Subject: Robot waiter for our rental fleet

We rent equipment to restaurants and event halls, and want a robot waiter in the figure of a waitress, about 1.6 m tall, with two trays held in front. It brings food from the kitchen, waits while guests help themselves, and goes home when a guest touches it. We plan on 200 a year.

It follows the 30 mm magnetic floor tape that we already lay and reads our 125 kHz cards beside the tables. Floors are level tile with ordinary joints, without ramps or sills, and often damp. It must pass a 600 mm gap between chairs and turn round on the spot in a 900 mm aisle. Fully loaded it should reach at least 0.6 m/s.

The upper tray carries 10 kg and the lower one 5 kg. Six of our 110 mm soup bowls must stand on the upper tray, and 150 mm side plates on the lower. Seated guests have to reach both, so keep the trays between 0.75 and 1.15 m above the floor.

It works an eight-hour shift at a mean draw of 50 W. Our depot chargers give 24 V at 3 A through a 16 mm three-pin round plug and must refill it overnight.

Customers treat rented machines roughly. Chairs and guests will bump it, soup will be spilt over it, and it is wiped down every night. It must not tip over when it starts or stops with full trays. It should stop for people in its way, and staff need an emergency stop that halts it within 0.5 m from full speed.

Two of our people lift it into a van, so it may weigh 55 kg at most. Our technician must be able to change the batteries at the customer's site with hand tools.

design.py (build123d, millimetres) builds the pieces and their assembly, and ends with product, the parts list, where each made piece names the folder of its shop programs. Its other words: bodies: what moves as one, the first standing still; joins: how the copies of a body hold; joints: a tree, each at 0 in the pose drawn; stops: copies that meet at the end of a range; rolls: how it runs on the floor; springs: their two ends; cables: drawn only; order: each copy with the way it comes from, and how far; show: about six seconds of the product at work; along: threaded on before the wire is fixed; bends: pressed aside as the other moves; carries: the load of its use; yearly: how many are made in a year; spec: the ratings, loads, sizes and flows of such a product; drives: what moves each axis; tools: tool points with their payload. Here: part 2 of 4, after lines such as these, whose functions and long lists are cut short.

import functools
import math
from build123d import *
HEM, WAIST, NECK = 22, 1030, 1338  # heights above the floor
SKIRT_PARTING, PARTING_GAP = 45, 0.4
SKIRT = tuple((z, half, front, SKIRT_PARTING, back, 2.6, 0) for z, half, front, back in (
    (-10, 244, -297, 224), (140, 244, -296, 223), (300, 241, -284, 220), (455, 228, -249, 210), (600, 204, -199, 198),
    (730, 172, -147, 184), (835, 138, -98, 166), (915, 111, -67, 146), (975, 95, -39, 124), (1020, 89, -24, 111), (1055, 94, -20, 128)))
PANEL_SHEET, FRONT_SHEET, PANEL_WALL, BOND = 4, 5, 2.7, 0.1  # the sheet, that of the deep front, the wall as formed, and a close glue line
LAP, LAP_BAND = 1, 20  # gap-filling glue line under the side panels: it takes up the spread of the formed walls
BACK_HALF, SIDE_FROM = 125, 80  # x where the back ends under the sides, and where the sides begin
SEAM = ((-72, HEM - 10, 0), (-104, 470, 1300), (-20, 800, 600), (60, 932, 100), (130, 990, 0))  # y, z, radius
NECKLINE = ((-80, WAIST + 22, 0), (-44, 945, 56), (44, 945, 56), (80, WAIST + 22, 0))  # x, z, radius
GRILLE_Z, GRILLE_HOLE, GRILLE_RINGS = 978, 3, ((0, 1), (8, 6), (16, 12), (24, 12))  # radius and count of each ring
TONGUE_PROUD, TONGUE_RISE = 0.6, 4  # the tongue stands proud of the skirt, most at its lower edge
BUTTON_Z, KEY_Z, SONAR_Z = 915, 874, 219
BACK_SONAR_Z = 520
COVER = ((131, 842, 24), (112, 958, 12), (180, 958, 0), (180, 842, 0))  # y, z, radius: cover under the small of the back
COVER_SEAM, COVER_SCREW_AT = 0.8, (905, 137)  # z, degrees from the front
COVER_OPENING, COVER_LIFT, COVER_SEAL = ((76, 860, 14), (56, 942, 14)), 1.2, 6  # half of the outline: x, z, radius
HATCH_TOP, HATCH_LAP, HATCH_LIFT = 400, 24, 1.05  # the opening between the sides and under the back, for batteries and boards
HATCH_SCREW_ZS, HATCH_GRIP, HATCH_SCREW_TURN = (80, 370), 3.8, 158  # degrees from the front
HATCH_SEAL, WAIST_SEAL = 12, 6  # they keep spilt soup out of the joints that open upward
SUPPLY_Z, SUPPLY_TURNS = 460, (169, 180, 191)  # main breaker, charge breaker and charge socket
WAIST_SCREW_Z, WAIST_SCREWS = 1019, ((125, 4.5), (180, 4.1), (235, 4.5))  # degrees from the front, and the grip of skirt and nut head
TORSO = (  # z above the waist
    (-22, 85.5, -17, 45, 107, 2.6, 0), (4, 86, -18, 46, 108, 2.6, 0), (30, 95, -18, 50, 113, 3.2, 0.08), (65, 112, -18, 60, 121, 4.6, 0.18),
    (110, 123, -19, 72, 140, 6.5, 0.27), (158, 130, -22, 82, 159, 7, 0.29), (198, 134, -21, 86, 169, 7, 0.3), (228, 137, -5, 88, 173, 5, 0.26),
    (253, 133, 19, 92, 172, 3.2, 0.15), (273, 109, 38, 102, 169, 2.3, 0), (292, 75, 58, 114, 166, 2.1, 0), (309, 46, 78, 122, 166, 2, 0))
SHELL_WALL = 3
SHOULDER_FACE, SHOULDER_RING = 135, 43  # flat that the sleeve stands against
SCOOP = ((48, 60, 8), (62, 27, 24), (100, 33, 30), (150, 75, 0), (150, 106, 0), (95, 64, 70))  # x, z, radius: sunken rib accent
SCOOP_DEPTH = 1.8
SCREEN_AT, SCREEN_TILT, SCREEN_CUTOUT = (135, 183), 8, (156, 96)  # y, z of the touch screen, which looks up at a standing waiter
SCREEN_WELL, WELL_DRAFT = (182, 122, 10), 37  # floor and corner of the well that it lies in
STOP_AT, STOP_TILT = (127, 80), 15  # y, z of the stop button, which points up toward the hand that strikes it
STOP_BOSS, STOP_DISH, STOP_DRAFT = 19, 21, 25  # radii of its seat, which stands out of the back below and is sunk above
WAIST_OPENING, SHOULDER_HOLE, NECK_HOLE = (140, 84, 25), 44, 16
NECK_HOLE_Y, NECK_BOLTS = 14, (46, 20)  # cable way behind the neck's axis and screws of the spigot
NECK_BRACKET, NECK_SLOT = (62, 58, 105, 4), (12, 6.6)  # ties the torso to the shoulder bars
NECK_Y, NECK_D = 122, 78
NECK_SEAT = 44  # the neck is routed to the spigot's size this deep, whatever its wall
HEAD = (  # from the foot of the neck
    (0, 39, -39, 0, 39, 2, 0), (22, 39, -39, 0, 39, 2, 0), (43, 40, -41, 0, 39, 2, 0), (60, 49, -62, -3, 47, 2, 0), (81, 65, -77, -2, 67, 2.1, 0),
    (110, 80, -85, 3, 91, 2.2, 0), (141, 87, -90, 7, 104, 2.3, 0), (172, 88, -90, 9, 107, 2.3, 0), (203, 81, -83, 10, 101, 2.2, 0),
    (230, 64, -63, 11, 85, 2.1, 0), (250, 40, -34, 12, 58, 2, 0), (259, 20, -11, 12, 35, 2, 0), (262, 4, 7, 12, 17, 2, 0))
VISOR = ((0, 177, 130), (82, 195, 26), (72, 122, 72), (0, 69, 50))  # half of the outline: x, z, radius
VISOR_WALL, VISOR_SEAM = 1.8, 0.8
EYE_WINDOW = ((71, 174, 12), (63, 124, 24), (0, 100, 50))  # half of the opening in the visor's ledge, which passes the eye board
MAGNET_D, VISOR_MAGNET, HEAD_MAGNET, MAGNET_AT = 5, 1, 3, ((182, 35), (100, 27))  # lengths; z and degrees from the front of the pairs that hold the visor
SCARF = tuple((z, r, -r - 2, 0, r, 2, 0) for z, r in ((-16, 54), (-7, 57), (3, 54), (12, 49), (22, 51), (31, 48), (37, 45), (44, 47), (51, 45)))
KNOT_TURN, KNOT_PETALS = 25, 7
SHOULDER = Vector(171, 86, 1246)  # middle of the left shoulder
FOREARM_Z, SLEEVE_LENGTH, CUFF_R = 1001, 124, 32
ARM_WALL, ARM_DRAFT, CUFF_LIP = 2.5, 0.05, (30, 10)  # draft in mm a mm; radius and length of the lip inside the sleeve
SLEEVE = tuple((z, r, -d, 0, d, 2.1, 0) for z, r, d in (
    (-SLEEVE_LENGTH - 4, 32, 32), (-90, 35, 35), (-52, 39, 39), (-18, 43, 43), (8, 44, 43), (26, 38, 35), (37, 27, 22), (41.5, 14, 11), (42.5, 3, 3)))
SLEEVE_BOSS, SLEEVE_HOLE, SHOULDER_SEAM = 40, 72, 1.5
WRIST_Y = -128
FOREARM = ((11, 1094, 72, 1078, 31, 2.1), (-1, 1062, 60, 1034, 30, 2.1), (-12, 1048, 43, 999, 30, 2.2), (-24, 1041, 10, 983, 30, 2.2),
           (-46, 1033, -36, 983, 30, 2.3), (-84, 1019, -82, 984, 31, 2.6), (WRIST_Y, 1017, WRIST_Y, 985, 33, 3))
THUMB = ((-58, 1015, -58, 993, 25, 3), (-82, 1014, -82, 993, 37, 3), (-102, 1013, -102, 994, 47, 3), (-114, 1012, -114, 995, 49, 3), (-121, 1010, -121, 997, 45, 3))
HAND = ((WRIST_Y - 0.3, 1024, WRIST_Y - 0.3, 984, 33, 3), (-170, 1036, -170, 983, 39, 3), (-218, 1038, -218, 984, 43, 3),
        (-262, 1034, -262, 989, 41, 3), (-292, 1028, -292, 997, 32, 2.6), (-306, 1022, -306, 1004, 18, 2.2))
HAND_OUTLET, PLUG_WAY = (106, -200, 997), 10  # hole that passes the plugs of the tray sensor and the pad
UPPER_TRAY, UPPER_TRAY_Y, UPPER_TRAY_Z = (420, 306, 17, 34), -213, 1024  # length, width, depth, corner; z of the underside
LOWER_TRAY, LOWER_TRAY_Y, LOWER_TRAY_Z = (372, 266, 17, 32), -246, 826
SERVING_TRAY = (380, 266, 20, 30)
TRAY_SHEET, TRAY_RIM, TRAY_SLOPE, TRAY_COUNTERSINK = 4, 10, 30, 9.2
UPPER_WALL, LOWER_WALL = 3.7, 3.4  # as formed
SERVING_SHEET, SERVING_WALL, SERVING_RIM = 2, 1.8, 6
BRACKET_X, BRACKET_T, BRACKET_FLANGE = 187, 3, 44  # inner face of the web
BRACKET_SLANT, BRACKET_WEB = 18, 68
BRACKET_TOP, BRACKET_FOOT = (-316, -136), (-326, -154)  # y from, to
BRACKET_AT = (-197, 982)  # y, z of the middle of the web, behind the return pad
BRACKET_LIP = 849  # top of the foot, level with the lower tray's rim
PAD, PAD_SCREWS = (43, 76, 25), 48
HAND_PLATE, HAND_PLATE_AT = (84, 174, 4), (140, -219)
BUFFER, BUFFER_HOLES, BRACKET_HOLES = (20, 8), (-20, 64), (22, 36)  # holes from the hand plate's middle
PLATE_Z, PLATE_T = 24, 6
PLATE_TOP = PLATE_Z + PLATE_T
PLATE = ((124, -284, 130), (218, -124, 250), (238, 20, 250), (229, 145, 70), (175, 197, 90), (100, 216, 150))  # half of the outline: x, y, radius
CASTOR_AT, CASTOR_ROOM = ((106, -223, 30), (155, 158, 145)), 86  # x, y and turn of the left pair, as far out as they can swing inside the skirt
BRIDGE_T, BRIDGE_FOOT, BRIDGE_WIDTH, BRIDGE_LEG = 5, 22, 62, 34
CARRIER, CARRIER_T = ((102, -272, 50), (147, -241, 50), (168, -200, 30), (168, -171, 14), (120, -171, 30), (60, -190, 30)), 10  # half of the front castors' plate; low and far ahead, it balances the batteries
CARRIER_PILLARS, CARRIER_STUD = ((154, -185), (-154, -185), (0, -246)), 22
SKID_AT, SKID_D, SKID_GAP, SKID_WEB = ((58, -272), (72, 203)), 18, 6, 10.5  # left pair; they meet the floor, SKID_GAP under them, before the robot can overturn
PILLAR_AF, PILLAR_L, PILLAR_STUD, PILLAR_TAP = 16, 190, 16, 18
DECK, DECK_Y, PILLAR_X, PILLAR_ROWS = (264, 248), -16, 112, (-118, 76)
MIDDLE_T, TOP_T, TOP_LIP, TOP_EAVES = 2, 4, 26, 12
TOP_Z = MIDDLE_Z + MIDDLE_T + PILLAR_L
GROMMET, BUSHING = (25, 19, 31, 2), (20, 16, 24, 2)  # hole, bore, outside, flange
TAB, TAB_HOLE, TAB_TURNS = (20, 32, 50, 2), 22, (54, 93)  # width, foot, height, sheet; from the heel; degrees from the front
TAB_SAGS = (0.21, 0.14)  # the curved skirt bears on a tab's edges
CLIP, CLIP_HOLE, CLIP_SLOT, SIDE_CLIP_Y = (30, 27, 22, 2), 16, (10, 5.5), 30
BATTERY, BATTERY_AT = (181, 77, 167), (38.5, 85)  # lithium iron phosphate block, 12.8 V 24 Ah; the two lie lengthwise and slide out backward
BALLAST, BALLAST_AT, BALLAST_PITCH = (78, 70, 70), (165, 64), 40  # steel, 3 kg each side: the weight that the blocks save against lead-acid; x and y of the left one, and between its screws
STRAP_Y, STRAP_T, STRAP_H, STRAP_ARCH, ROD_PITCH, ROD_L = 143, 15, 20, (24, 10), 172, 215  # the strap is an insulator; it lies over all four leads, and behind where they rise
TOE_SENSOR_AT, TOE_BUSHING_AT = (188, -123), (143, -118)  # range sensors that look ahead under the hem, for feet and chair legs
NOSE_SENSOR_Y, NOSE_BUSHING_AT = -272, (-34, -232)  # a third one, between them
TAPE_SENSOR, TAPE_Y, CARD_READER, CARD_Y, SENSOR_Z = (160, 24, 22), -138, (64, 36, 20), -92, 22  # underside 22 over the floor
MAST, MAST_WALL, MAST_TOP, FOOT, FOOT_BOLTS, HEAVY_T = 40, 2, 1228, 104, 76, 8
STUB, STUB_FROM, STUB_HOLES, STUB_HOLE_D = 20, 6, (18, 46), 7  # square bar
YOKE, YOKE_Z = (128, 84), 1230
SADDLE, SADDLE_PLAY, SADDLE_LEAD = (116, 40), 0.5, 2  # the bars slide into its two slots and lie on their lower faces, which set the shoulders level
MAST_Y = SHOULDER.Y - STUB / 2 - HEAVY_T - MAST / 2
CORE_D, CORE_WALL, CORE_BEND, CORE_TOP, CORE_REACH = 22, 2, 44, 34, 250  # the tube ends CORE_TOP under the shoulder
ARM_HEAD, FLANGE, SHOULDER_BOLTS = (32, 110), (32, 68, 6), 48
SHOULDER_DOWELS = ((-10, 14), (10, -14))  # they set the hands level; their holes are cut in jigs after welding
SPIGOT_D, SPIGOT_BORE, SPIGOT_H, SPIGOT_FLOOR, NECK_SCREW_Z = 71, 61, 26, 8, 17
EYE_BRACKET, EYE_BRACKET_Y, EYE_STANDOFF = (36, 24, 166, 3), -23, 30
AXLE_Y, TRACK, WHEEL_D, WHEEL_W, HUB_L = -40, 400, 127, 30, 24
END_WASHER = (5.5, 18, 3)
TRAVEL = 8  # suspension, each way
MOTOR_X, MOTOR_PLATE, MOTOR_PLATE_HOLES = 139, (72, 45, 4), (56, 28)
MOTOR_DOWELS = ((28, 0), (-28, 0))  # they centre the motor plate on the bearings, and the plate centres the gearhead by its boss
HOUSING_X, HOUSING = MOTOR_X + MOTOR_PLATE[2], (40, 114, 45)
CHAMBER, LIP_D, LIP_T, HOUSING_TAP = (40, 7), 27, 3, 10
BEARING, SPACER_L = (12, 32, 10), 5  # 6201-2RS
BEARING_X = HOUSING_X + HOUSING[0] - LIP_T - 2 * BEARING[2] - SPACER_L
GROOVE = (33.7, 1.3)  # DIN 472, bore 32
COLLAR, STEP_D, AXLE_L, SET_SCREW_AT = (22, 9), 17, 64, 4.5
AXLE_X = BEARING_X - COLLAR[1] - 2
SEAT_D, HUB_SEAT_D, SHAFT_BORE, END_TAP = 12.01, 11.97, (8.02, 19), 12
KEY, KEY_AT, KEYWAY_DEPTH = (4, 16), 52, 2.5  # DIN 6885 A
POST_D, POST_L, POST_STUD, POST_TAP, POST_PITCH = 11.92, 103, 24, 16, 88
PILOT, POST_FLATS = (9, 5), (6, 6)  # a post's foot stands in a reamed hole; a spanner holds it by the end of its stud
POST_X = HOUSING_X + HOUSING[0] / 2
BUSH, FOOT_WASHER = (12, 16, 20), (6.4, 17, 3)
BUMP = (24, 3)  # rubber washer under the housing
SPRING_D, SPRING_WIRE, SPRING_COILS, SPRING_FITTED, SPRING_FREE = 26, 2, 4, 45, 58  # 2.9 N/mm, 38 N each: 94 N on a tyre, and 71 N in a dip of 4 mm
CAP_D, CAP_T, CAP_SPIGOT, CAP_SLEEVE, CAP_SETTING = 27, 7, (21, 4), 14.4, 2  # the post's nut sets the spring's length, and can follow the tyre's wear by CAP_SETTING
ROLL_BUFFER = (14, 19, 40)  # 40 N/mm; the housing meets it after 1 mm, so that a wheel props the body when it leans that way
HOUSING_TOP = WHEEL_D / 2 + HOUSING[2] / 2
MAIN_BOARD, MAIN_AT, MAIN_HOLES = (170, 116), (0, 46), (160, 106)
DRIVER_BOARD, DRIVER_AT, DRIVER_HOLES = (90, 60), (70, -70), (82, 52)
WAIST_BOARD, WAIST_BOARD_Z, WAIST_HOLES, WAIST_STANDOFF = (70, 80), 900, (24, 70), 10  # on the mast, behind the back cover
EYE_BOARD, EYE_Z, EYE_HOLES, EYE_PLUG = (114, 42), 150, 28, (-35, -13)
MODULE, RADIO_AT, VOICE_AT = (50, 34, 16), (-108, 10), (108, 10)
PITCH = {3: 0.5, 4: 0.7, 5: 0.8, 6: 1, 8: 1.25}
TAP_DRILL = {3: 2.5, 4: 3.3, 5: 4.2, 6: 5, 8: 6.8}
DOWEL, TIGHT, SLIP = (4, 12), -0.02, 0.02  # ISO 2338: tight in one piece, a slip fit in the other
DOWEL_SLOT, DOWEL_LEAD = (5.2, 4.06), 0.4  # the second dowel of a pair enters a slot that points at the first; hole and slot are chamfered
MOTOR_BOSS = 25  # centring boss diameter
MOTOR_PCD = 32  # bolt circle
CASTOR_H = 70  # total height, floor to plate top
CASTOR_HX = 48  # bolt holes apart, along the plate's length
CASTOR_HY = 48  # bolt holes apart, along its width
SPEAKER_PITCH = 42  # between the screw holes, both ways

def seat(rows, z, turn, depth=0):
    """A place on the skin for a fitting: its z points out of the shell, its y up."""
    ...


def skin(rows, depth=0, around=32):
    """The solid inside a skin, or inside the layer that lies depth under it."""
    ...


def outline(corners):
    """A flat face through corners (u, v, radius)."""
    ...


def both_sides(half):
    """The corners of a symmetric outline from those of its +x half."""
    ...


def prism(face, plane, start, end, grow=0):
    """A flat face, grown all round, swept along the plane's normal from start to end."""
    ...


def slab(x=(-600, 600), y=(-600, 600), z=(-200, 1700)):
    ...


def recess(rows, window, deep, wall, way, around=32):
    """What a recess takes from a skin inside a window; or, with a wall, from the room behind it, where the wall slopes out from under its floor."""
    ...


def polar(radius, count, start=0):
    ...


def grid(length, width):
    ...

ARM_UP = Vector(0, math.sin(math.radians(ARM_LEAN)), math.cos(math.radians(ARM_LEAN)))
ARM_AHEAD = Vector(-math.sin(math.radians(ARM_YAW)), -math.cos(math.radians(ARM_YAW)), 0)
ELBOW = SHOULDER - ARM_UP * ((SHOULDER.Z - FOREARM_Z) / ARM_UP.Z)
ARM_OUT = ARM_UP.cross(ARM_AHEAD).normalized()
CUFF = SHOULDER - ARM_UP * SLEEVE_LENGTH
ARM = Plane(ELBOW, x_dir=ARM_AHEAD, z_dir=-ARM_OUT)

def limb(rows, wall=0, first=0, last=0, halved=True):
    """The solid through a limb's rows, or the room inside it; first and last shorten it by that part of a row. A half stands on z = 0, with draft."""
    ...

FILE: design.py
def dish(size, rim, grow=0):
    """The plug that a tray is formed over, floor down on z = 0, or the same grown by the tray's wall."""
    length, width, depth, corner = size
    inset = rim + depth * math.tan(math.radians(TRAY_SLOPE)) - grow * math.tan(math.radians(45 - TRAY_SLOPE / 2))
    with BuildPart() as plug:
        with BuildSketch(Plane.XY.offset(-grow)):
            RectangleRounded(length - 2 * inset, width - 2 * inset, corner + 6 - inset)
        extrude(amount=depth + 2, taper=-TRAY_SLOPE)
        with BuildSketch(Plane.XY.offset(depth - grow)):
            Rectangle(length + 40, width + 40)
        extrude(amount=12 + grow)
        fillet(plug.edges().group_by(Axis.Z)[0], 6 + grow)
        root = plug.faces().filter_by(Plane.XY).sort_by(Axis.Z)[1]
        fillet(root.inner_wires()[0].edges(), 6 - grow)
    return plug.part


# ================================================================ skirt
def skirt_layer(outside, inside, within):
    return (skin(SKIRT, outside) & within) - skin(SKIRT, inside)


def skirt_holes(panel):
    """Place and diameter of each round hole in a skirt panel."""
    return {"front": [(seat(SKIRT, BUTTON_Z, 0), 22.25), (seat(SKIRT, KEY_Z, 0) * Pos(0, 11.5), 4), (seat(SKIRT, KEY_Z, 0), 22.5), (seat(SKIRT, SONAR_Z, 0), 18.25)],
            "back": [*[(seat(SKIRT, SUPPLY_Z, a), d) for a, d in zip(SUPPLY_TURNS, (10, 10, 16.25))], *[(p, 4.5) for p in waist_screws(outside=True)],
                     (seat(SKIRT, BACK_SONAR_Z, 180), 18.25), *[(p, 6) for p in cover_screws()]],
            "left": [(p, 6) for p in hatch_screws()[:2]], "right": [(p, 6) for p in hatch_screws()[2:]]}[panel]


def hatch_screws(lift=0):
    """On the outside of the side panels, or lift above it."""
    return [seat(SKIRT, z, s * HATCH_SCREW_TURN, -LAP - PANEL_WALL - lift) for s in (1, -1) for z in HATCH_SCREW_ZS]


def cover_screws(lift=0):
    """On the outside of the back panel, or lift above it."""
    return [seat(SKIRT, COVER_SCREW_AT[0], s * COVER_SCREW_AT[1], -lift) for s in (1, -1)]


def cover_room(grow=0):
    return prism(outline(COVER), Plane.YZ, -200, 200, grow)


def cover_opening(grow=0):
    return prism(outline(both_sides(COVER_OPENING)), Plane.XZ, -250, -SKIRT_PARTING - 15, grow)


def waist_screws(outside=False):
    """On the torso's spigot inside the skirt, or on the outside of the skirt."""
    return [Pos(0, 0, WAIST) * seat(TORSO, WAIST_SCREW_Z - WAIST, a, -grip * outside) for a, grip in WAIST_SCREWS]


def drilled(holes, reach=16):
    return [place * Solid.make_cylinder(d / 2, reach, Plane.XY.offset(-reach / 2)) for place, d in holes]


def side_outline():
    """The side panel as seen along x: all that lies behind the seam."""
    return outline((*SEAM, (300, SEAM[-1][1], 0), (300, SEAM[0][1], 0)))


def make_skirt_front():
    with BuildPart() as panel:
        add(skirt_layer(0, PANEL_WALL, slab(y=(-320, SKIRT_PARTING - PARTING_GAP / 2), z=(HEM, WAIST))))
        add(prism(outline(NECKLINE), Plane.XZ, -40, 120), mode=Mode.SUBTRACT)
        add(drilled(skirt_holes("front")), mode=Mode.SUBTRACT)
    return panel.part


def make_skirt_back():
    with BuildPart() as panel:
        add(skirt_layer(0, PANEL_WALL, slab((-BACK_HALF, BACK_HALF), (SKIRT_PARTING + PARTING_GAP / 2, 300), (HATCH_TOP, WAIST))))
        add(cover_opening(), mode=Mode.SUBTRACT)
        add(drilled(skirt_holes("back")), mode=Mode.SUBTRACT)
    return panel.part


@functools.cache
def make_skirt_left():
    with BuildPart() as panel:  # laps over front and back, so that its edge stands proud
        add(skirt_layer(-LAP - PANEL_WALL, -LAP, slab((SIDE_FROM, 300), z=(HEM, WAIST))))
        add(prism(side_outline(), Plane.YZ, 0, 300), mode=Mode.INTERSECT)
        add(cover_room(COVER_SEAM), mode=Mode.SUBTRACT)
        add(drilled(skirt_holes("left")), mode=Mode.SUBTRACT)
    return panel.part


def make_skirt_right():
    return mirror(make_skirt_left(), Plane.YZ)


@functools.cache
def make_left_lap_bond():
    """The adhesive under the left panel: a band along its seam, and its lap on the back."""
    edge, core = (prism(side_outline(), Plane.YZ, SIDE_FROM + 1, 300, -inset) for inset in (1, 1 + LAP_BAND))
    with BuildPart() as room:
        add((edge - core) & slab(y=(-320, SKIRT_PARTING), z=(HEM + 1, WAIST)))
        add(edge & slab((0, BACK_HALF - 1), (SKIRT_PARTING - 5, 300), (HATCH_TOP + 1, WAIST)))
        add(cover_room(COVER_SEAM + 1), mode=Mode.SUBTRACT)
    return skirt_layer(-LAP, 0, room.part)


def make_right_lap_bond():
    return mirror(make_left_lap_bond(), Plane.YZ)


def make_hatch():
    half, inside = SIDE_FROM + HATCH_LAP, LAP + PANEL_WALL + HATCH_LIFT
    with BuildPart() as cover:  # stands on the heads of four rivet nuts; warm air leaves by the slots behind its sides
        add(skirt_layer(-inside - PANEL_WALL, -inside, slab((-half, half), (150, 300), (HEM, HATCH_TOP + HATCH_LAP))))
        add(drilled([(p, 4.5) for p in hatch_screws()]), mode=Mode.SUBTRACT)
    return cover.part


def make_hatch_seal():
    top = HATCH_TOP + HATCH_LAP - 1
    return skirt_layer(-LAP - PANEL_WALL - HATCH_LIFT, 0, slab((BOND - SIDE_FROM, SIDE_FROM - BOND), (150, 300), (top - HATCH_SEAL, top)))  # as squeezed


def make_back_cover():
    with BuildPart() as cover:  # flush with the side panels, on two rivet nuts
        add(skirt_layer(-COVER_LIFT - PANEL_WALL, -COVER_LIFT, cover_room()))
        add(drilled([(p, 4.5) for p in cover_screws()]), mode=Mode.SUBTRACT)
    return cover.part


def make_cover_seal():
    return skirt_layer(-COVER_LIFT, 0, cover_opening(1 + COVER_SEAL) - cover_opening(1))  # as squeezed


def make_waist_seal():
    with BuildPart() as bead:  # between the torso's spigot and the skirt
        add(skin(SKIRT, PANEL_WALL) & slab(z=(WAIST - WAIST_SEAL, WAIST)))
        add(Pos(0, 0, WAIST) * skin(TORSO, 0, 48), mode=Mode.SUBTRACT)
    return bead.part


def speaker_seat():
    return seat(SKIRT, GRILLE_Z, 0, 13)


def make_grille():
    """The tongue in the skirt's neckline: a plug on a bonding flange, with the speaker behind its holes."""
    face, neckline, under = seat(SKIRT, GRILLE_Z, 0), outline(NECKLINE), WAIST + TORSO[0][0] - 3
    corners = polar(SPEAKER_PITCH / math.sqrt(2), 4, 45)
    with BuildPart() as grille:
        add(Pos(0, 0, TONGUE_RISE) * skin(SKIRT, -TONGUE_PROUD) & (prism(neckline, Plane.XZ, -40, 120, -BOND) & slab(z=(900, WAIST))))
        add(skin(SKIRT, PANEL_WALL), mode=Mode.SUBTRACT)
        add(skirt_layer(1, PANEL_WALL + BOND + 1, prism(neckline, Plane.XZ, -40, 120, -1) & slab(z=(900, under - 1))))
        add(skirt_layer(PANEL_WALL + BOND, PANEL_WALL + BOND + 3, prism(neckline, Plane.XZ, -40, 120, 9) & slab(z=(900, under))))
        with BuildSketch(Plane(speaker_seat()).offset(0.8)):  # bosses for the speaker
            with Locations(*corners):
                Circle(3.5)
        extrude(amount=8.4)
        add(drilled([(speaker_seat() * Pos(x, y, 1), 2.3) for x, y in corners], 13), mode=Mode.SUBTRACT)
        add(drilled([(face * Pos(x, y), GRILLE_HOLE) for r, n in GRILLE_RINGS for x, y in polar(r, n, r * 15 / 8)], 24), mode=Mode.SUBTRACT)
    return grille.part


# ================================================================ torso, head
def on_back(at, tilt):
    """A flat on the torso's back, z outward and tilt degrees above level."""
    return Pos(0, *at) * Rot(tilt - 90, 0, 0) * Rot(0, 0, 180)


def screen_seat():
    return on_back(SCREEN_AT, SCREEN_TILT)


def stop_seat():
    return on_back(STOP_AT, STOP_TILT)


def screen_well(grow):
    """Its floor is z = 0; or the same grown all round by a wall."""
    (length, width, corner), more = SCREEN_WELL, grow * math.tan(math.radians(45 - WELL_DRAFT / 2))
    with BuildPart() as well:
        with BuildSketch(Plane.XY.offset(-grow)):
            RectangleRounded(length + 2 * more, width + 2 * more, corner + more)
        extrude(amount=55, taper=-WELL_DRAFT)
    return well.part


def stop_cone(radius, height, grow):
    """Its small end is z = 0; or the same grown all round by a wall."""
    small = radius + grow * math.tan(math.radians(45 - STOP_DRAFT / 2))
    return Solid.make_cone(small, small + height * math.tan(math.radians(STOP_DRAFT)), height, Plane.XY.offset(-grow))


@functools.cache
def torso_body(depth=0):
    """The torso as its mould gives it, or the room inside a wall of that thickness."""
    with BuildPart() as body:
        add(skin(TORSO, depth, 48) & slab((depth - SHOULDER_FACE, SHOULDER_FACE - depth), z=(TORSO[0][0] + 1 + depth, NECK - WAIST - depth)))
        with Locations((0, SHOULDER.Y, SHOULDER.Z - WAIST)):
            Cylinder(SHOULDER_RING - 0.96 * depth, 2 * (SHOULDER_FACE - depth), rotation=(0, 90, 0))
        add(stop_seat() * Rot(180, 0, 0) * stop_cone(STOP_BOSS, 24, -depth))
        add(stop_seat() * stop_cone(STOP_DISH, 45, depth), mode=Mode.SUBTRACT)
        add(screen_seat() * screen_well(depth), mode=Mode.SUBTRACT)
        scoop = recess(TORSO, prism(outline([(-x, z, r) for x, z, r in SCOOP]), Plane.XZ, -200, 50), SCOOP_DEPTH, depth, Vector(-1, 0, 0), 48)
        add([scoop, scoop.mirror(Plane.YZ)], mode=Mode.SUBTRACT)
    return body.part


def screen_screws():
    return [screen_seat() * Pos(x, y) for x, y in grid(*[v + 8 for v in SCREEN_CUTOUT])]


def torso_holes():
    top = Pos(0, NECK_Y, NECK - WAIST)
    return [(top * Pos(0, NECK_HOLE_Y), NECK_HOLE), *[(top * Pos(x, y), 4.5) for x, y in grid(*NECK_BOLTS)], (stop_seat(), 22.5),
            *[(p, 6) for p in screen_screws()], *[(Pos(0, 0, -WAIST) * p, 6) for p in waist_screws()]]


def make_torso():
    with BuildPart() as shell:
        add(torso_body())
        add(torso_body(SHELL_WALL), mode=Mode.SUBTRACT)
        with BuildSketch(Plane.XY.offset(TORSO[0][0])):
            with Locations((0, SKIRT_PARTING)):
                RectangleRounded(*WAIST_OPENING)
        extrude(amount=SHELL_WALL + 2, mode=Mode.SUBTRACT)
        with BuildSketch(Plane(screen_seat())):
            RectangleRounded(*SCREEN_CUTOUT, 9)
        extrude(amount=SHELL_WALL + 3, both=True, mode=Mode.SUBTRACT)
        with Locations(*[(s * SHOULDER_FACE, SHOULDER.Y, SHOULDER.Z - WAIST) for s in (1, -1)]):
            Cylinder(SHOULDER_HOLE / 2, 16, rotation=(0, 90, 0), mode=Mode.SUBTRACT)
        add(drilled(torso_holes(), 14), mode=Mode.SUBTRACT)
    return shell.part


def visor_outline():
    return outline(both_sides(VISOR))


@functools.cache
def head_body(depth=0):
    """The head as its mould gives it, with the visor's rebate, or the room inside a wall of that thickness."""
    rebate = prism(visor_outline(), Plane.XZ, 10, 120, VISOR_SEAM)
    with BuildPart() as body:
        add(skin(HEAD, depth) & slab(z=(0.01 + depth, 300)))
        add(recess(HEAD, rebate, VISOR_WALL + BOND, depth, Vector(0, -1, 0)), mode=Mode.SUBTRACT)
    return body.part


def neck_screws(radius):
    return [Pos(0, 0, NECK_SCREW_Z) * Rot(0, 0, a) * Pos(radius, 0) * Rot(0, 90, 0) for a in (90, 210, 330)]


def magnet_seats():
    """Where the visor's back meets the ledge."""
    return [seat(HEAD, z, s * turn, VISOR_WALL) for z, turn in MAGNET_AT for s in (1, -1)]


def make_head():
    with BuildPart() as shell:
        add(head_body())
        add(head_body(SHELL_WALL), mode=Mode.SUBTRACT)
        add(prism(outline(both_sides(EYE_WINDOW)), Plane.XZ, 10, 120), mode=Mode.SUBTRACT)
        Cylinder(SPIGOT_D / 2 + 0.15, 2 * NECK_SEAT, mode=Mode.SUBTRACT)
        add(drilled([(p, 4.5) for p in neck_screws(NECK_D / 2)] + [(p, MAGNET_D + BOND) for p in magnet_seats()], 12), mode=Mode.SUBTRACT)
    return shell.part


def make_visor():
    """The rebate locates it and magnets hold it; a suction cup lifts it out, for the eye board."""
    with BuildPart() as visor:
        add(skin(HEAD) & prism(visor_outline(), Plane.XZ, 10, 120))
        add(skin(HEAD, VISOR_WALL), mode=Mode.SUBTRACT)
        add(drilled([(p, MAGNET_D + BOND) for p in magnet_seats()], 2 * VISOR_MAGNET), mode=Mode.SUBTRACT)
    return visor.part


def make_scarf():
    with BuildPart() as scarf:  # wound twice and knotted in a rosette
        add(skin(SCARF) & slab(z=(-14, 49)))
        knot = Rot(0, 0, KNOT_TURN) * Pos(0, -56, 20) * Rot(90, 0, 0)
        with Locations(knot * Pos(0, 0, 6)):
            Sphere(10)
        for k in range(KNOT_PETALS):
            with Locations(knot * Rot(0, 0, 360 * k / KNOT_PETALS) * Pos(13, 0, -1) * Rot(55, 15, 0)):
                Torus(6.5, 3.8)
        add(skin(HEAD, -BOND), mode=Mode.SUBTRACT)
        add(Pos(0, -NECK_Y, WAIST - NECK) * skin(TORSO, -BOND, 48), mode=Mode.SUBTRACT)
    return scarf.part


# ================================================================ arms
SLEEVE_REACH = SHOULDER.X - SHOULDER_FACE - SHOULDER_SEAM


@functools.cache
def sleeve_body(depth=0):
    """The sleeve as its mould gives it, or the room inside a wall of that thickness. Origin in the middle of the shoulder, z up the arm."""
    with BuildPart() as body:
        add(skin(SLEEVE, depth) & slab(z=(depth - SLEEVE_LENGTH, 50)))
        with BuildSketch(Plane.YZ):
            Circle(SLEEVE_BOSS - depth)
        extrude(amount=-SLEEVE_REACH - 2)
        split(bisect_by=Plane.YZ.offset(depth - SLEEVE_REACH))
    return body.part


def make_sleeve():
    with BuildPart() as sleeve:
        add(sleeve_body())
        add(sleeve_body(SHELL_WALL), mode=Mode.SUBTRACT)
        with Locations((-SLEEVE_REACH, 0, 0)):
            Cylinder(SLEEVE_HOLE / 2, 2 * SHELL_WALL + 3, rotation=(0, 90, 0), mode=Mode.SUBTRACT)
        with Locations((0, 0, -SLEEVE_LENGTH)):
            Cylinder(CUFF_LIP[0] + BOND, 2 * CUFF_LIP[1] + 12, mode=Mode.SUBTRACT)  # socket for the forearm's lip
    return sleeve.part


def cuff_row(up, radius):
    middle, across = CUFF + ARM_UP * up, ARM_UP.cross(ARM_OUT) * -radius
    return (middle + across).Y, (middle + across).Z, (middle - across).Y, (middle - across).Z, radius, 2


@functools.cache
def forearm_body(wall, outer):
    """One half of the forearm over the arm's plane, or the room inside it."""
    with BuildPart() as body:
        add(limb((cuff_row(0, CUFF_R), *FOREARM), wall, wall / 36, wall / 44))
        add(limb((cuff_row(CUFF_LIP[1] - wall, CUFF_LIP[0]), cuff_row(-4 - wall, CUFF_LIP[0])), wall))
        if outer:
            add(limb(THUMB, wall, 0, wall / 6))
    return body.part


def forearm_notches(outer):
    """The end walls close round the steel core; the cables run beside it in the inner half."""
    ends = [Plane(ARM.to_local_coords(ELBOW + way * reach), x_dir=(0, 0, 1), z_dir=ARM.to_local_coords(ELBOW + way))
            for way, reach in ((ARM_UP, (CUFF - ELBOW).length + CUFF_LIP[1]), (ARM_AHEAD, (WRIST_Y - ELBOW.Y) / ARM_AHEAD.Y))]
    with BuildPart() as notches:
        with BuildSketch(*ends):
            Circle(CORE_D / 2 + BOND)
            if not outer:
                add(outline(((0, -6, 0), (23, -4.5, 4), (23, 4.5, 4), (0, 6, 0))))
        extrude(amount=6, both=True)
    return notches.part


def forearm_half(outer):
    with BuildPart() as half:
        add(forearm_body(0, outer))
        add(forearm_body(ARM_WALL, outer), mode=Mode.SUBTRACT)
        add(forearm_notches(outer), mode=Mode.SUBTRACT)
    return half.part


def make_left_forearm_outer():
    return mirror(forearm_half(True), Plane.XY)


def make_left_forearm_inner():
    return forearm_half(False)


def make_right_forearm_outer():
    return forearm_half(True)


def make_right_forearm_inner():
    return mirror(forearm_half(False), Plane.XY)


def make_left_hand():
    """A mitten, open toward the hand plate that it is bonded under."""
    level = Pos(-ELBOW) * ARM.location
    with BuildPart() as hand:
        add(level * limb(HAND, halved=False) & slab(z=(-50, CORE_D / 2)))
        add(level * limb(((WRIST_Y + 2, HAND[0][1], WRIST_Y + 2, *HAND[0][3:]), *HAND[1:]), ARM_WALL, 0, 0.25, False), mode=Mode.SUBTRACT)
        add(drilled([(Pos(Vector(HAND_OUTLET) - ELBOW) * Rot(0, 90, 0), PLUG_WAY)], 24), mode=Mode.SUBTRACT)
    return hand.part


def make_right_hand():
    return mirror(make_left_hand(), Plane.YZ)


# ================================================================ trays
def tray(size, rim, wall):
    """A formed tray, its underside on z = 0."""
    with BuildPart() as body:
        with Locations((0, 0, wall)):
            add(dish(size, rim, wall))
            add(dish(size, rim), mode=Mode.SUBTRACT)
        with BuildSketch():
            RectangleRounded(size[0], size[1], size[3])
        extrude(amount=size[2] + wall + 1, mode=Mode.INTERSECT)
    return body.part


def tray_screws():
    """Over the four buffers, from the upper tray's middle."""
    return [(s * (HAND_PLATE_AT[0] + BUFFER_HOLES[0]), HAND_PLATE_AT[1] + v * BUFFER_HOLES[1] - UPPER_TRAY_Y) for s in (1, -1) for v in (-1, 1)]


def make_upper_tray():
    with BuildPart() as body:
        add(tray(UPPER_TRAY, TRAY_RIM, UPPER_WALL))
        with Locations(*[(x, y, UPPER_WALL) for x, y in tray_screws()]):  # screws
            CounterSinkHole(2.25, TRAY_COUNTERSINK / 2, counter_sink_angle=90)
    return body.part


def make_lower_tray():
    return tray(LOWER_TRAY, TRAY_RIM, LOWER_WALL)


def make_serving_tray():
    return tray(SERVING_TRAY, SERVING_RIM, SERVING_WALL)


# ================================================================ sheet metal
def strip(path, t):
    """The section of a sheet of thickness t along a middle line of square bends; the inner radius is t."""
    points = [Vector(p) for p in path]
    ways = [(b - a).normalized() for a, b in zip(points, points[1:])]
    sides = []
    for hand in (1, -1):
        side = []
        for k, p in enumerate(points):
            near = ways[max(k - 1, 0):k + 1]
            q = p + sum((Vector(-w.Y, w.X) for w in near), Vector()) * (hand * t / 2)
            side.append((q.X, q.Y, 0 if len(near) < 2 else t if near[0].cross(near[1]).Z * hand > 0 else 2 * t))
        sides += side[::hand]
    return outline(sides)


def angle_path(size):
    """An angle whose heel is the origin: its foot runs along y, its leg up."""
    _, foot, height, t = size
    return [(foot, t / 2), (t / 2, t / 2), (t / 2, height)]


def angle(size, foot_holes, leg_holes):
    """Holes are (x, distance from the heel, diameter)."""
    with BuildPart() as piece:
        add(prism(strip(angle_path(size), size[3]), Plane.YZ, -size[0] / 2, size[0] / 2))
        add(drilled([(Pos(x, y, 0), d) for x, y, d in foot_holes] + [(Pos(x, 0, z) * Rot(90, 0, 0), d) for x, z, d in leg_holes], 2 * size[3] + 2), mode=Mode.SUBTRACT)
    return piece.part


def plate(size, corner, holes):
    """A flat plate on z = 0; holes are (x, y, diameter)."""
    with BuildPart() as piece:
        with BuildSketch():
            RectangleRounded(size[0], size[1], corner)
            for x, y, d in holes:
                with Locations((x, y)):
                    Circle(d / 2, mode=Mode.SUBTRACT)
        extrude(amount=size[2])
    return piece.part


def dowel_places(dowels):
    """Of the hole and of the slot; x runs from the one to the other."""
    (x0, y0), (x1, y1) = dowels
    return [Pos(x, y) * Rot(0, 0, math.degrees(math.atan2(y1 - y0, x1 - x0))) for x, y in dowels]


def dowelled(blank, dowels):
    """A plate with the hole and the slot that a pair of dowels enters from above."""
    hole, slot = dowel_places(dowels)
    with BuildPart() as piece:
        add(blank)
        with BuildSketch():
            with Locations(hole):
                Circle((DOWEL[0] + SLIP) / 2)
            with Locations(slot):
                SlotOverall(*DOWEL_SLOT)
        extrude(amount=blank.bounding_box().max.Z, mode=Mode.SUBTRACT)
        chamfer(piece.edges(Select.LAST).group_by(Axis.Z)[-1], DOWEL_LEAD)
    return piece.part


def sized(spots, d):
    return [(x, y, d) for x, y in spots]


def spot(place):
    return place.position.X, place.position.Y


def washer(bore, outside, length):
    with BuildPart() as piece:
        with BuildSketch():
            Circle(outside / 2)
            Circle(bore / 2, mode=Mode.SUBTRACT)
        extrude(amount=length)
    return piece.part


def revolved(profile):
    """A turned piece from its half section: (radius, z)."""
    with BuildPart() as piece:
        with BuildSketch(Plane.XZ):
            Polygon(*profile, align=None)
        revolve(axis=Axis.Z)
    return piece.part


# ================================================================ base
FLIP = Rot(180, 0, 0)
DRIVES = [Pos(0, AXLE_Y, WHEEL_D / 2) * Rot(0, 0, turn) for turn in (0, 180)]  # left, right; x runs outward
CASTOR_SEATS = [Pos(s * x, y) * Rot(0, 0, s * turn) for x, y, turn in CASTOR_AT for s in (1, -1)]  # -y runs outward
BRIDGES = [Pos(0, 0, PLATE_TOP) * p for p in CASTOR_SEATS[2:]]
CASTOR_SCREWS = [spot(p * Pos(x, y)) for p in CASTOR_SEATS for x, y in grid(CASTOR_HX, CASTOR_HY)]
CARRIER_TAPS, CARRIER_RISE = CASTOR_SCREWS[:8], CASTOR_H - PLATE_TOP
SKID_SPOTS = [(s * x, y) for x, y in SKID_AT for s in (1, -1)]
BRIDGE_TOE = CASTOR_ROOM / 2 + BRIDGE_T + BRIDGE_FOOT
BRIDGE_SCREWS = grid(2 * BRIDGE_TOE - 18, BRIDGE_LEG - 16)
PILLAR_SPOTS = [(s * PILLAR_X, y) for s in (1, -1) for y in PILLAR_ROWS]
POST_SPOTS = [(x, AXLE_Y + y) for x, y in grid(2 * POST_X, POST_PITCH)]
TOE_BUSHINGS = [(s * TOE_BUSHING_AT[0], TOE_BUSHING_AT[1]) for s in (1, -1)] + [NOSE_BUSHING_AT]
ROD_SPOTS = [(s * ROD_PITCH / 2, STRAP_Y) for s in (1, -1)]
BALLAST_SPOTS = [(s * BALLAST_AT[0], BALLAST_AT[1] + v * BALLAST_PITCH / 2) for s in (1, -1) for v in (-1, 1)]
SENSOR_SCREWS = [(s * (size[0] / 2 + 9), y) for size, y in ((TAPE_SENSOR, TAPE_Y), (CARD_READER, CARD_Y)) for s in (1, -1)]
CLIPS = [*[Pos(s * (BATTERY_AT[0] + BATTERY[1] / 2), SIDE_CLIP_Y, PLATE_TOP) * Rot(0, 0, -s * 90) for s in (1, -1)],
         *[Pos(s * BATTERY_AT[0], BATTERY_AT[1] + end * BATTERY[0] / 2, PLATE_TOP) * Rot(0, 0, 90 - 90 * end) for end in (-1, 1) for s in (1, -1)]]

def tab_places():
    """Each tab is bonded to the inside of the skirt, one pair to the front and one to the sides, and bolted to the chassis; a ring spanner reaches the bolts under the hem."""
    walls = [seat(SKIRT, PLATE_TOP + TAB[2] / 2, s * turn, depth) for turn, depth in zip(TAB_TURNS, (PANEL_WALL + TAB_SAGS[0], TAB_SAGS[1] - LAP)) for s in (1, -1)]
    return [Pos(*spot(w), PLATE_TOP) * Rot(0, 0, math.degrees(math.atan2(w.z_axis.direction.X, -w.z_axis.direction.Y))) for w in walls]


def chassis_taps():
    feet = [b * Pos(x, y) for b in BRIDGES for x, y in BRIDGE_SCREWS] + [p * Pos(0, CLIP_HOLE) for p in CLIPS]
    return sized([*map(spot, feet), *SKID_SPOTS], 5) + sized(SENSOR_SCREWS, 4) + sized(ROD_SPOTS, 6)


def corners_of(face):
    ends = [(e @ t, e % t) for e in face.outer_wire().edges() for t in (0, 1)]
    return [v for v in face.outer_wire().vertices() if any(a.cross(b).length > 0.1 for p, a in ends for q, b in ends if (p - Vector(v)).length + (q - Vector(v)).length < 0.01)]


def make_chassis_plate():
    with BuildPart() as chassis:
        with BuildSketch() as plan:
            add(outline(both_sides(PLATE)))
            with Locations(*[p * Pos(0, -50) for p in CASTOR_SEATS]):  # the castors swing in notches
                SlotCenterToCenter(100, CASTOR_ROOM, rotation=90, mode=Mode.SUBTRACT)
            with Locations(*[(s * (TRACK / 2 + 22), AXLE_Y) for s in (1, -1)]):
                RectangleRounded(WHEEL_W + 52, WHEEL_D, 6, mode=Mode.SUBTRACT)
            fillet(corners_of(plan.face()), 4)
            for size, y in ((TAPE_SENSOR, TAPE_Y), (CARD_READER, CARD_Y)):
                with Locations((0, y)):
                    RectangleRounded(size[0] + 3, size[1] + 3, 3, mode=Mode.SUBTRACT)
            for x, y, d in sized([*PILLAR_SPOTS, *CARRIER_PILLARS, *BALLAST_SPOTS], 8.5) + sized(POST_SPOTS, PILOT[0]) + sized(TOE_BUSHINGS, BUSHING[0]) + sized([spot(p * Pos(0, TAB_HOLE)) for p in tab_places()], 6.6) + chassis_taps():
                with Locations((x, y)):
                    Circle(d / 2, mode=Mode.SUBTRACT)
        extrude(amount=PLATE_T)
    return chassis.part


def bridge_path():
    leg, low, high = (CASTOR_ROOM + BRIDGE_T) / 2, BRIDGE_T / 2, CASTOR_H - PLATE_TOP + BRIDGE_T / 2
    return [(-BRIDGE_TOE, low), (-leg, low), (-leg, high), (leg, high), (leg, low), (BRIDGE_TOE, low)]


def make_castor_bridge():
    half = [(BRIDGE_WIDTH / 2, BRIDGE_WIDTH / 2, 6), (CASTOR_ROOM / 2 - 10, BRIDGE_LEG / 2, 4), (BRIDGE_TOE + 5, BRIDGE_LEG / 2, 0)]
    with BuildPart() as bridge:
        add(prism(strip(bridge_path(), BRIDGE_T), Plane.XZ, -50, 50))
        add(prism(outline(both_sides([*half, *[(x, -y, r) for x, y, r in half[::-1]]])), Plane.XY, -1, 60), mode=Mode.INTERSECT)
        with GridLocations(CASTOR_HX, CASTOR_HY, 2, 2):
            Hole(2.5, 60)
        with Locations(*BRIDGE_SCREWS):
            Hole(2.75, 10)
    return bridge.part


def make_castor_carrier():
    with BuildPart() as carrier:
        with BuildSketch():
            add(outline(both_sides(CARRIER)))
            with Locations(*CARRIER_PILLARS):
                Circle(4.5, mode=Mode.SUBTRACT)
            with Locations(*CARRIER_TAPS):
                Circle(2.5, mode=Mode.SUBTRACT)
        extrude(amount=CARRIER_T)
    return carrier.part


def skid_profile():
    r, height = SKID_D / 2, PLATE_Z - SKID_GAP
    return [(4.75, height), (r - 2.5, height), (r, height - 2.5), (r, 0), (2.75, 0), (2.75, SKID_WEB), (4.75, SKID_WEB)]


def make_skid():
    """z runs down from the chassis; the screw's head lies sunk."""
    return revolved(skid_profile())


def make_skirt_tab():
    return angle(TAB, [(0, TAB_HOLE, 6.4)], [])


def make_battery_clip():
    with BuildPart() as clip:
        add(angle(CLIP, [], []))
        with BuildSketch():  # slid up against the battery before it is tightened
            with Locations((0, CLIP_HOLE)):
                SlotOverall(*CLIP_SLOT, rotation=90)
        extrude(amount=CLIP[3], mode=Mode.SUBTRACT)
    return clip.part


def strap_holes():
    return [(Pos(s * ROD_PITCH / 2, STRAP_H, STRAP_T / 2) * Rot(-90, 0, 0), 7) for s in (1, -1)]


def strap_blank():
    with BuildPart() as strap:
        with BuildSketch():
            RectangleRounded(ROD_PITCH + 16, STRAP_H, 3, align=(Align.CENTER, Align.MIN))
            RectangleRounded(STRAP_ARCH[0], 2 * STRAP_ARCH[1], 5, mode=Mode.SUBTRACT)
        extrude(amount=STRAP_T)
    return strap.part


def make_battery_strap():
    """It stands on its edge, y = 0."""
    with BuildPart() as strap:
        add(strap_blank())
        add(drilled(strap_holes(), 3 * STRAP_H), mode=Mode.SUBTRACT)
    return strap.part


def make_ballast():
    """Stands on the chassis beside the batteries; its screws come from below."""
    with BuildPart() as ballast:
        Box(*BALLAST, align=(Align.CENTER, Align.CENTER, Align.MIN))
        chamfer(ballast.edges(), 1)
        add([Pos(0, s * BALLAST_PITCH / 2, 0) * revolved(tapped_profile(8, PILLAR_TAP)) for s in (1, -1)], mode=Mode.SUBTRACT)
    return ballast.part


def pillar(length, stud):
    with BuildPart() as body:
        with BuildSketch():
            RegularPolygon(PILLAR_AF / 2, 6, major_radius=False)
        extrude(amount=length)
        add(revolved(stud_profile(length, stud)))
        add(revolved(tapped_profile(8, PILLAR_TAP)), mode=Mode.SUBTRACT)
    return body.part


def make_pillar():
    return pillar(PILLAR_L, PILLAR_STUD)


def make_carrier_pillar():
    return pillar(CARRIER_RISE, CARRIER_STUD)


def stud_profile(z, length):
    """An M8 stud with its relief, on a shoulder at z."""
    return [(0, z), (3.1, z), (3.1, z + 2.65), (4, z + 2.65), (4, z + length - 1), (3, z + length), (0, z + length)]


def tapped_profile(d, depth):
    """A blind tapped hole from z = 0 upward, drilled three pitches deeper."""
    core, drilled_to = TAP_DRILL[d] / 2, depth + 3 * PITCH[d]
    return [(0, 0), (d / 2, 0), (d / 2, depth), (core, depth), (core, drilled_to), (0, drilled_to + 0.6 * core)]


def dowel_profile(d, depth):
    """A blind hole from z = 0 upward, reamed tight for a dowel."""
    r, core = (d + TIGHT) / 2, d / 2 - 0.1
    return [(0, 0), (r, 0), (r, depth), (core, depth), (core, depth + 1), (0, depth + 1 + 0.6 * core)]


STANDOFF_SPOTS = [(MAIN_AT[0] + x, MAIN_AT[1] + y) for x, y in grid(*MAIN_HOLES)] + [(s * DRIVER_AT[0] + x, DRIVER_AT[1] + y) for s in (1, -1) for x, y in grid(*DRIVER_HOLES)]
MODULE_SPOTS = [(x, y + s * (MODULE[0] / 2 + 5)) for x, y in (RADIO_AT, VOICE_AT) for s in (1, -1)]
MIDDLE_GROMMETS = [(0, AXLE_Y), (0, CARD_Y)]
FOOT_SPOTS = [(x, MAST_Y + y) for x, y in grid(FOOT_BOLTS, FOOT_BOLTS)]


def on_deck(holes):
    return [(x, y - DECK_Y, d) for x, y, d in holes]


def make_middle_deck():
    holes = sized(PILLAR_SPOTS, 9) + sized(STANDOFF_SPOTS + MODULE_SPOTS, 4.2) + sized(MIDDLE_GROMMETS, GROMMET[0])
    return plate((*DECK, MIDDLE_T), 20, on_deck(holes + sized([(s * 38, MAIN_AT[1]) for s in (1, -1)], 60)))


def top_deck_path():
    edge = DECK[1] / 2 + TOP_EAVES - TOP_T / 2
    return [(-edge, TOP_T - TOP_LIP), (-edge, TOP_T / 2), (edge, TOP_T / 2), (edge, TOP_T - TOP_LIP)]


def make_top_deck():
    """Its folded edges carry the mast's moment to the pillars. It is the boards' roof: it has no open hole, and drips clear of them."""
    holes = sized(PILLAR_SPOTS + FOOT_SPOTS, 9)
    with BuildPart() as deck:
        add(prism(strip(top_deck_path(), TOP_T), Plane.YZ, -DECK[0] / 2, DECK[0] / 2))
        for x, y, d in on_deck(holes):
            with Locations((x, y)):
                Hole(d / 2, 2 * TOP_T)
    return deck.part


# ================================================================ drive
def on_axle(x, drive):
    """A place on a drive's axle: z runs outward, x up."""
    return drive * Pos(x, 0, 0) * Rot(0, 90, 0) * Rot(0, 0, 180)


def make_drive_housing():
    """Origin where the axle meets the motor face, x outward. Both bearings sit in one bore, between lip and circlip."""
    length, first = HOUSING[0], BEARING_X - HOUSING_X
    seat_r, groove_r, chamber_r = BEARING[1] / 2, GROOVE[0] / 2, CHAMBER[0] / 2
    bore = [(0, 0), (chamber_r, 0), (chamber_r, CHAMBER[1]), (seat_r + 0.4, CHAMBER[1]), (seat_r, CHAMBER[1] + 0.4), (seat_r, first - GROOVE[1]), (groove_r, first - GROOVE[1]),
            (groove_r, first), (seat_r, first), (seat_r, length - LIP_T), (LIP_D / 2, length - LIP_T), (LIP_D / 2, length), (0, length)]
    along = Rot(0, 90, 0)
    with BuildPart() as housing:
        Box(*HOUSING, align=(Align.MIN, Align.CENTER, Align.CENTER))
        add(along * revolved(bore), mode=Mode.SUBTRACT)
        add([Pos(0, y, z) * along * revolved(tapped_profile(5, HOUSING_TAP)) for y, z in grid(*MOTOR_PLATE_HOLES)], mode=Mode.SUBTRACT)
        add([Pos(0, y, z) * along * revolved(dowel_profile(DOWEL[0], DOWEL[1] - MOTOR_PLATE[2])) for y, z in MOTOR_DOWELS], mode=Mode.SUBTRACT)
        with Locations(*[Rot(turn, 0, 0) * Pos(length / 2, s * POST_PITCH / 2, HOUSING[2] / 2) for s in (1, -1) for turn in (0, 180)]):
            CounterSinkHole(BUSH[1] / 2, BUSH[1] / 2 + 0.4, counter_sink_angle=90)
        with Locations((AXLE_X + SET_SCREW_AT - HOUSING_X, 0, HOUSING[2] / 2)):
            Hole(3, 10)  # way in for the set screw
    return housing.part


def motor_plate_blank(bore):
    return plate(MOTOR_PLATE, 4, [(0, 0, bore), *sized(polar(MOTOR_PCD / 2, 4, 45), 4.5), *sized(grid(*MOTOR_PLATE_HOLES), 5.5)])


def make_motor_plate():
    return dowelled(motor_plate_blank(MOTOR_BOSS + SLIP), MOTOR_DOWELS)


def axle_profile():
    collar_r, shoulder, hub_from = COLLAR[0] / 2, BEARING_X - AXLE_X, BEARING_X - AXLE_X + 2 * BEARING[2] + SPACER_L + 1
    return [(collar_r - 0.5, 0), (collar_r, 0.5), (collar_r, COLLAR[1]), (STEP_D / 2, COLLAR[1]), (STEP_D / 2, shoulder), (SEAT_D / 2, shoulder), (SEAT_D / 2, hub_from),
            (HUB_SEAT_D / 2, hub_from + 0.5), (HUB_SEAT_D / 2, AXLE_L - 0.6), (HUB_SEAT_D / 2 - 0.6, AXLE_L)]


def make_axle():
    """The gearhead's shaft enters the collar; the set screw bears on its flat."""
    bore_r, deep = SHAFT_BORE[0] / 2, SHAFT_BORE[1]
    with BuildPart() as axle:
        add(revolved([(0, 0), *axle_profile(), (0, AXLE_L)]))
        add(revolved([(0, 0), (bore_r + 0.4, 0), (bore_r, 0.4), (bore_r, deep), (3.9, deep), (3.9, deep + 1), (0, deep + 3.3)]), mode=Mode.SUBTRACT)
        add(Pos(0, 0, AXLE_L) * FLIP * revolved(tapped_profile(5, END_TAP)), mode=Mode.SUBTRACT)
        with BuildSketch(Plane.YZ.offset(BEARING[0] / 2 - KEYWAY_DEPTH)):
            with Locations((0, KEY_AT)):
                SlotOverall(KEY[1], KEY[0], rotation=90)
        extrude(amount=5, mode=Mode.SUBTRACT)
        with BuildSketch(Plane.YZ):
            with Locations((0, SET_SCREW_AT)):
                Circle(2.5)
        extrude(amount=COLLAR[0], mode=Mode.SUBTRACT)
    return axle.part


def make_inner_spacer():
    return washer(BEARING[0] + 0.2, STEP_D, SPACER_L)


def make_outer_spacer():
    return washer(LIP_D, BEARING[1] - 0.2, SPACER_L)


def make_wheel_washer():
    return washer(*END_WASHER)


def post_profile():
    r, pilot = POST_D / 2, (PILOT[0] - SLIP) / 2
    return [(pilot - 0.3, -PILOT[1]), (pilot, 0.3 - PILOT[1]), (pilot, 0), (r - 0.2, 0), (r, 0.2), (r, POST_L - 0.6), (r - 0.6, POST_L)]


def make_post():
    with BuildPart() as post:
        add(revolved([(0, -PILOT[1]), *post_profile(), (0, POST_L)]))
        add(revolved(stud_profile(POST_L, POST_STUD)))
        add(Pos(0, 0, -PILOT[1]) * revolved(tapped_profile(6, POST_TAP)), mode=Mode.SUBTRACT)
        with Locations(*[(0, s * (POST_FLATS[0] + POST_D) / 2, POST_L + POST_STUD) for s in (1, -1)]):
            Box(POST_D, POST_D, 2 * POST_FLATS[1], mode=Mode.SUBTRACT)
    return post.part


def cap_profile():
    sleeve, spigot, low, shoulder = CAP_SLEEVE / 2, CAP_SPIGOT[0] / 2, TRAVEL - SPRING_FITTED, PLATE_TOP + POST_L + CAP_SETTING - HOUSING_TOP - SPRING_FITTED
    return [(6.1, low), (sleeve - 0.3, low), (sleeve, low + 0.3), (sleeve, -CAP_SPIGOT[1]), (spigot - 0.5, -CAP_SPIGOT[1]), (spigot, 0.5 - CAP_SPIGOT[1]), (spigot, 0),
            (CAP_D / 2, 0), (CAP_D / 2, CAP_T), (4.25, CAP_T), (4.25, shoulder), (6.1, shoulder)]


def make_spring_cap():
    """Seats the spring at z = 0. Its sleeve carries the roll buffer and is the housing's upper stop; screwed right down, it meets the post's shoulder, steel on steel."""
    return revolved(cap_profile())


def make_spring():
    return washer(SPRING_D - 2 * SPRING_WIRE, SPRING_D, SPRING_FITTED)


def make_roll_buffer():
    return washer(*ROLL_BUFFER)


def make_bump_washer():
    return washer(POST_D - 0.15, *BUMP)


# ================================================================ mast and arm cores
MAST_Z = TOP_Z + TOP_T + HEAVY_T
HEAD_X = SHOULDER.X - CORE_D / 2 - HEAVY_T  # the face of an arm head that the shoulder flange is screwed to
HAND_Z = FOREARM_Z + CORE_D / 2


def mast_taps():
    """For the waist board's standoffs."""
    return [Pos(x, MAST / 2, WAIST_BOARD_Z - MAST_Z + z) * Rot(-90, 0, 0) for x, z in grid(*WAIST_HOLES)]


def make_mast():
    with BuildPart() as mast:
        with BuildSketch():
            RectangleRounded(MAST, MAST, 2 * MAST_WALL)
            RectangleRounded(MAST - 2 * MAST_WALL, MAST - 2 * MAST_WALL, MAST_WALL, mode=Mode.SUBTRACT)
        extrude(amount=MAST_TOP - MAST_Z)
        add(drilled([(p, 3) for p in mast_taps()]), mode=Mode.SUBTRACT)
    return mast.part


def make_mast_foot():
    return plate((FOOT, FOOT, HEAVY_T), 10, sized(grid(FOOT_BOLTS, FOOT_BOLTS), 8))


def yoke_taps():
    return [(s * x, SHOULDER.Z - YOKE_Z) for s in (1, -1) for x in STUB_HOLES]


def make_yoke():
    return plate((*YOKE, HEAVY_T), 8, sized(yoke_taps(), 6))


def make_yoke_saddle():
    """Origin on the shoulders' axis. An arm hangs in its slot, against the web in the middle, while its screws go in."""
    low, high, mouth = -STUB / 2, STUB / 2 + SADDLE_PLAY, SADDLE[0] / 2
    with BuildPart() as saddle:
        with BuildSketch():
            RectangleRounded(*SADDLE, 3)
        extrude(amount=HEAVY_T)
        with BuildSketch():
            Polygon((STUB_FROM, low), (mouth - SADDLE_LEAD, low), (mouth, low - SADDLE_LEAD), (mouth, high + SADDLE_LEAD), (mouth - SADDLE_LEAD, high), (STUB_FROM, high), align=None)
            mirror(about=Plane.YZ)
        extrude(amount=HEAVY_T, mode=Mode.SUBTRACT)
    return saddle.part


def make_shoulder_bar():
    with BuildPart() as bar:
        Box(STUB, STUB, HEAD_X - FLANGE[2] - STUB_FROM, align=(Align.CENTER, Align.CENTER, Align.MIN))
        add(drilled([(Pos(0, 0, x - STUB_FROM) * Rot(90, 0, 0), STUB_HOLE_D) for x in STUB_HOLES], 2 * STUB), mode=Mode.SUBTRACT)
    return bar.part


def flange_blank():
    return plate(FLANGE, 14, [(0, s * SHOULDER_BOLTS / 2, 9) for s in (1, -1)])


def make_shoulder_flange():
    return dowelled(flange_blank(), SHOULDER_DOWELS)


HEAD_DROP = (ARM_HEAD[1] - FLANGE[1]) / 2  # from the shoulder's axis to the arm head's middle


def make_arm_head():
    return plate((*ARM_HEAD, HEAVY_T), 10, [(0, HEAD_DROP + s * SHOULDER_BOLTS / 2, 8) for s in (1, -1)] + [(x, HEAD_DROP + y, DOWEL[0] + TIGHT) for x, y in SHOULDER_DOWELS])


def core_line():
    """The tube's corners in its own plane: down the upper arm, through the elbow, forward along x."""
    bend, upper = ARM_UP.get_angle(ARM_AHEAD), (SHOULDER - ELBOW).length - CORE_TOP
    return [(upper * math.cos(math.radians(bend)), upper * math.sin(math.radians(bend))), (0, 0), (CORE_REACH, 0)]


def make_arm_core():
    with BuildPart() as core:
        with BuildLine():
            FilletPolyline(*core_line()[::-1], radius=CORE_BEND)
        with BuildSketch(Plane.YZ.offset(CORE_REACH)):
            Circle(CORE_D / 2)
            Circle(CORE_D / 2 - CORE_WALL, mode=Mode.SUBTRACT)
        sweep()
    return core.part


def hand_plate_taps():
    return [(x, s * y, 4) for x, y in (BUFFER_HOLES, BRACKET_HOLES) for s in (1, -1)]


def make_hand_plate():
    return plate(HAND_PLATE, 14, hand_plate_taps())


def make_tray_buffer():
    return washer(6, *BUFFER)


def pad_seat():
    """On the outer face of the left bracket, from that bracket's origin: z outward, y up the web."""
    return Pos(BRACKET_T, 0, 0) * Rot(-BRACKET_SLANT, 0, 0) * Plane.YZ.location


def bracket_path():
    top, low = HAND_Z + HAND_PLATE[2] + BRACKET_T / 2 - BRACKET_AT[1], LOWER_TRAY_Z - BRACKET_T / 2 - BRACKET_AT[1]
    return [(-BRACKET_FLANGE, top), (BRACKET_T / 2, top), (BRACKET_T / 2, low), (-BRACKET_FLANGE, low)]


@functools.cache
def make_left_bracket():
    """Origin on the web's inner face, behind the middle of the return pad."""
    slant, half = math.tan(math.radians(BRACKET_SLANT)), BRACKET_WEB / 2 / math.cos(math.radians(BRACKET_SLANT))
    (top0, top1), (foot0, foot1) = ([y - BRACKET_AT[0] for y in pair] for pair in (BRACKET_TOP, BRACKET_FOOT))
    neck, lip = HAND_Z - 6 - BRACKET_AT[1], BRACKET_LIP - BRACKET_AT[1]
    side = ((top0, 60, 0), (top0, neck, 3), (neck * slant - half, neck, 18), (lip * slant - half, lip, 26), (foot0, lip, 6), (foot0, -200, 0),
            (foot1, -200, 0), (foot1, lip, 6), (lip * slant + half, lip, 10), (neck * slant + half, neck, 10), (top1, neck, 3), (top1, 60, 0))
    with BuildPart() as bracket:
        add(prism(strip(bracket_path(), BRACKET_T), Plane.XZ, -150, 150))
        add(prism(outline(side), Plane.YZ, -60, 10), mode=Mode.INTERSECT)
        screws = [Pos(HAND_PLATE_AT[0] + BRACKET_HOLES[0] - BRACKET_X, HAND_PLATE_AT[1] + s * BRACKET_HOLES[1] - BRACKET_AT[0], bracket_path()[0][1]) for s in (1, -1)]
        add(drilled([*[(p, 4.5) for p in screws], *[(pad_seat() * Pos(0, y - 8), 3.4) for y in (PAD_SCREWS / 2, -PAD_SCREWS / 2)], (pad_seat() * Pos(0, -8), PLUG_WAY)], 8), mode=Mode.SUBTRACT)
    return bracket.part


def make_right_bracket():
    return mirror(make_left_bracket(), Plane.YZ)


EYE_FOOT_HOLES = [(s * 10, EYE_BRACKET_Y + 16) for s in (1, -1)]


def spigot_profile():
    r, bore = SPIGOT_D / 2, SPIGOT_BORE / 2
    return [(0, 0), (r, 0), (r, SPIGOT_H - 1), (r - 1, SPIGOT_H), (bore, SPIGOT_H), (bore, SPIGOT_FLOOR), (0, SPIGOT_FLOOR)]


def make_neck_spigot():
    with BuildPart() as spigot:
        add(revolved(spigot_profile()))
        with Locations((0, NECK_HOLE_Y)):
            Hole(BUSHING[0] / 2, 10)
        with Locations(*grid(*NECK_BOLTS)):
            Hole(2.25, 10)
        with Locations(*EYE_FOOT_HOLES):
            Hole(2, 10)
        add(drilled([(p, 4) for p in neck_screws(SPIGOT_D / 2)], 14), mode=Mode.SUBTRACT)
    return spigot.part


NECK_HEEL = SHOULDER.Y + STUB / 2  # y of the rear faces of the shoulder bars


def neck_taps():
    return [(x, NECK_Y - NECK_HEEL + y) for x, y in grid(*NECK_BOLTS)]


def make_neck_bracket():
    """Its foot backs the top of the torso; its leg hangs behind the shoulder bars, with slots that take up the shells' height."""
    width, foot, height, t = NECK_BRACKET
    with BuildPart() as bracket:
        add(angle(NECK_BRACKET, [(0, NECK_Y - NECK_HEEL + NECK_HOLE_Y, NECK_HOLE + 8), *sized(neck_taps(), 4)], []))
        fillet(bracket.edges().filter_by(Axis.Z).group_by(Axis.Y)[-1], 16)
        with BuildSketch(Plane.XZ):
            with Locations(*[(s * STUB_HOLES[0], NECK - SHELL_WALL - SHOULDER.Z) for s in (1, -1)]):
                SlotOverall(*NECK_SLOT, rotation=90)
        extrude(amount=-t, mode=Mode.SUBTRACT)
    return bracket.part


def make_eye_bracket():
    return angle(EYE_BRACKET, [(x, y - EYE_BRACKET_Y, 4.5) for x, y in EYE_FOOT_HOLES], [(0, EYE_Z - SPIGOT_FLOOR + s * EYE_HOLES / 2, 3) for s in (1, -1)])
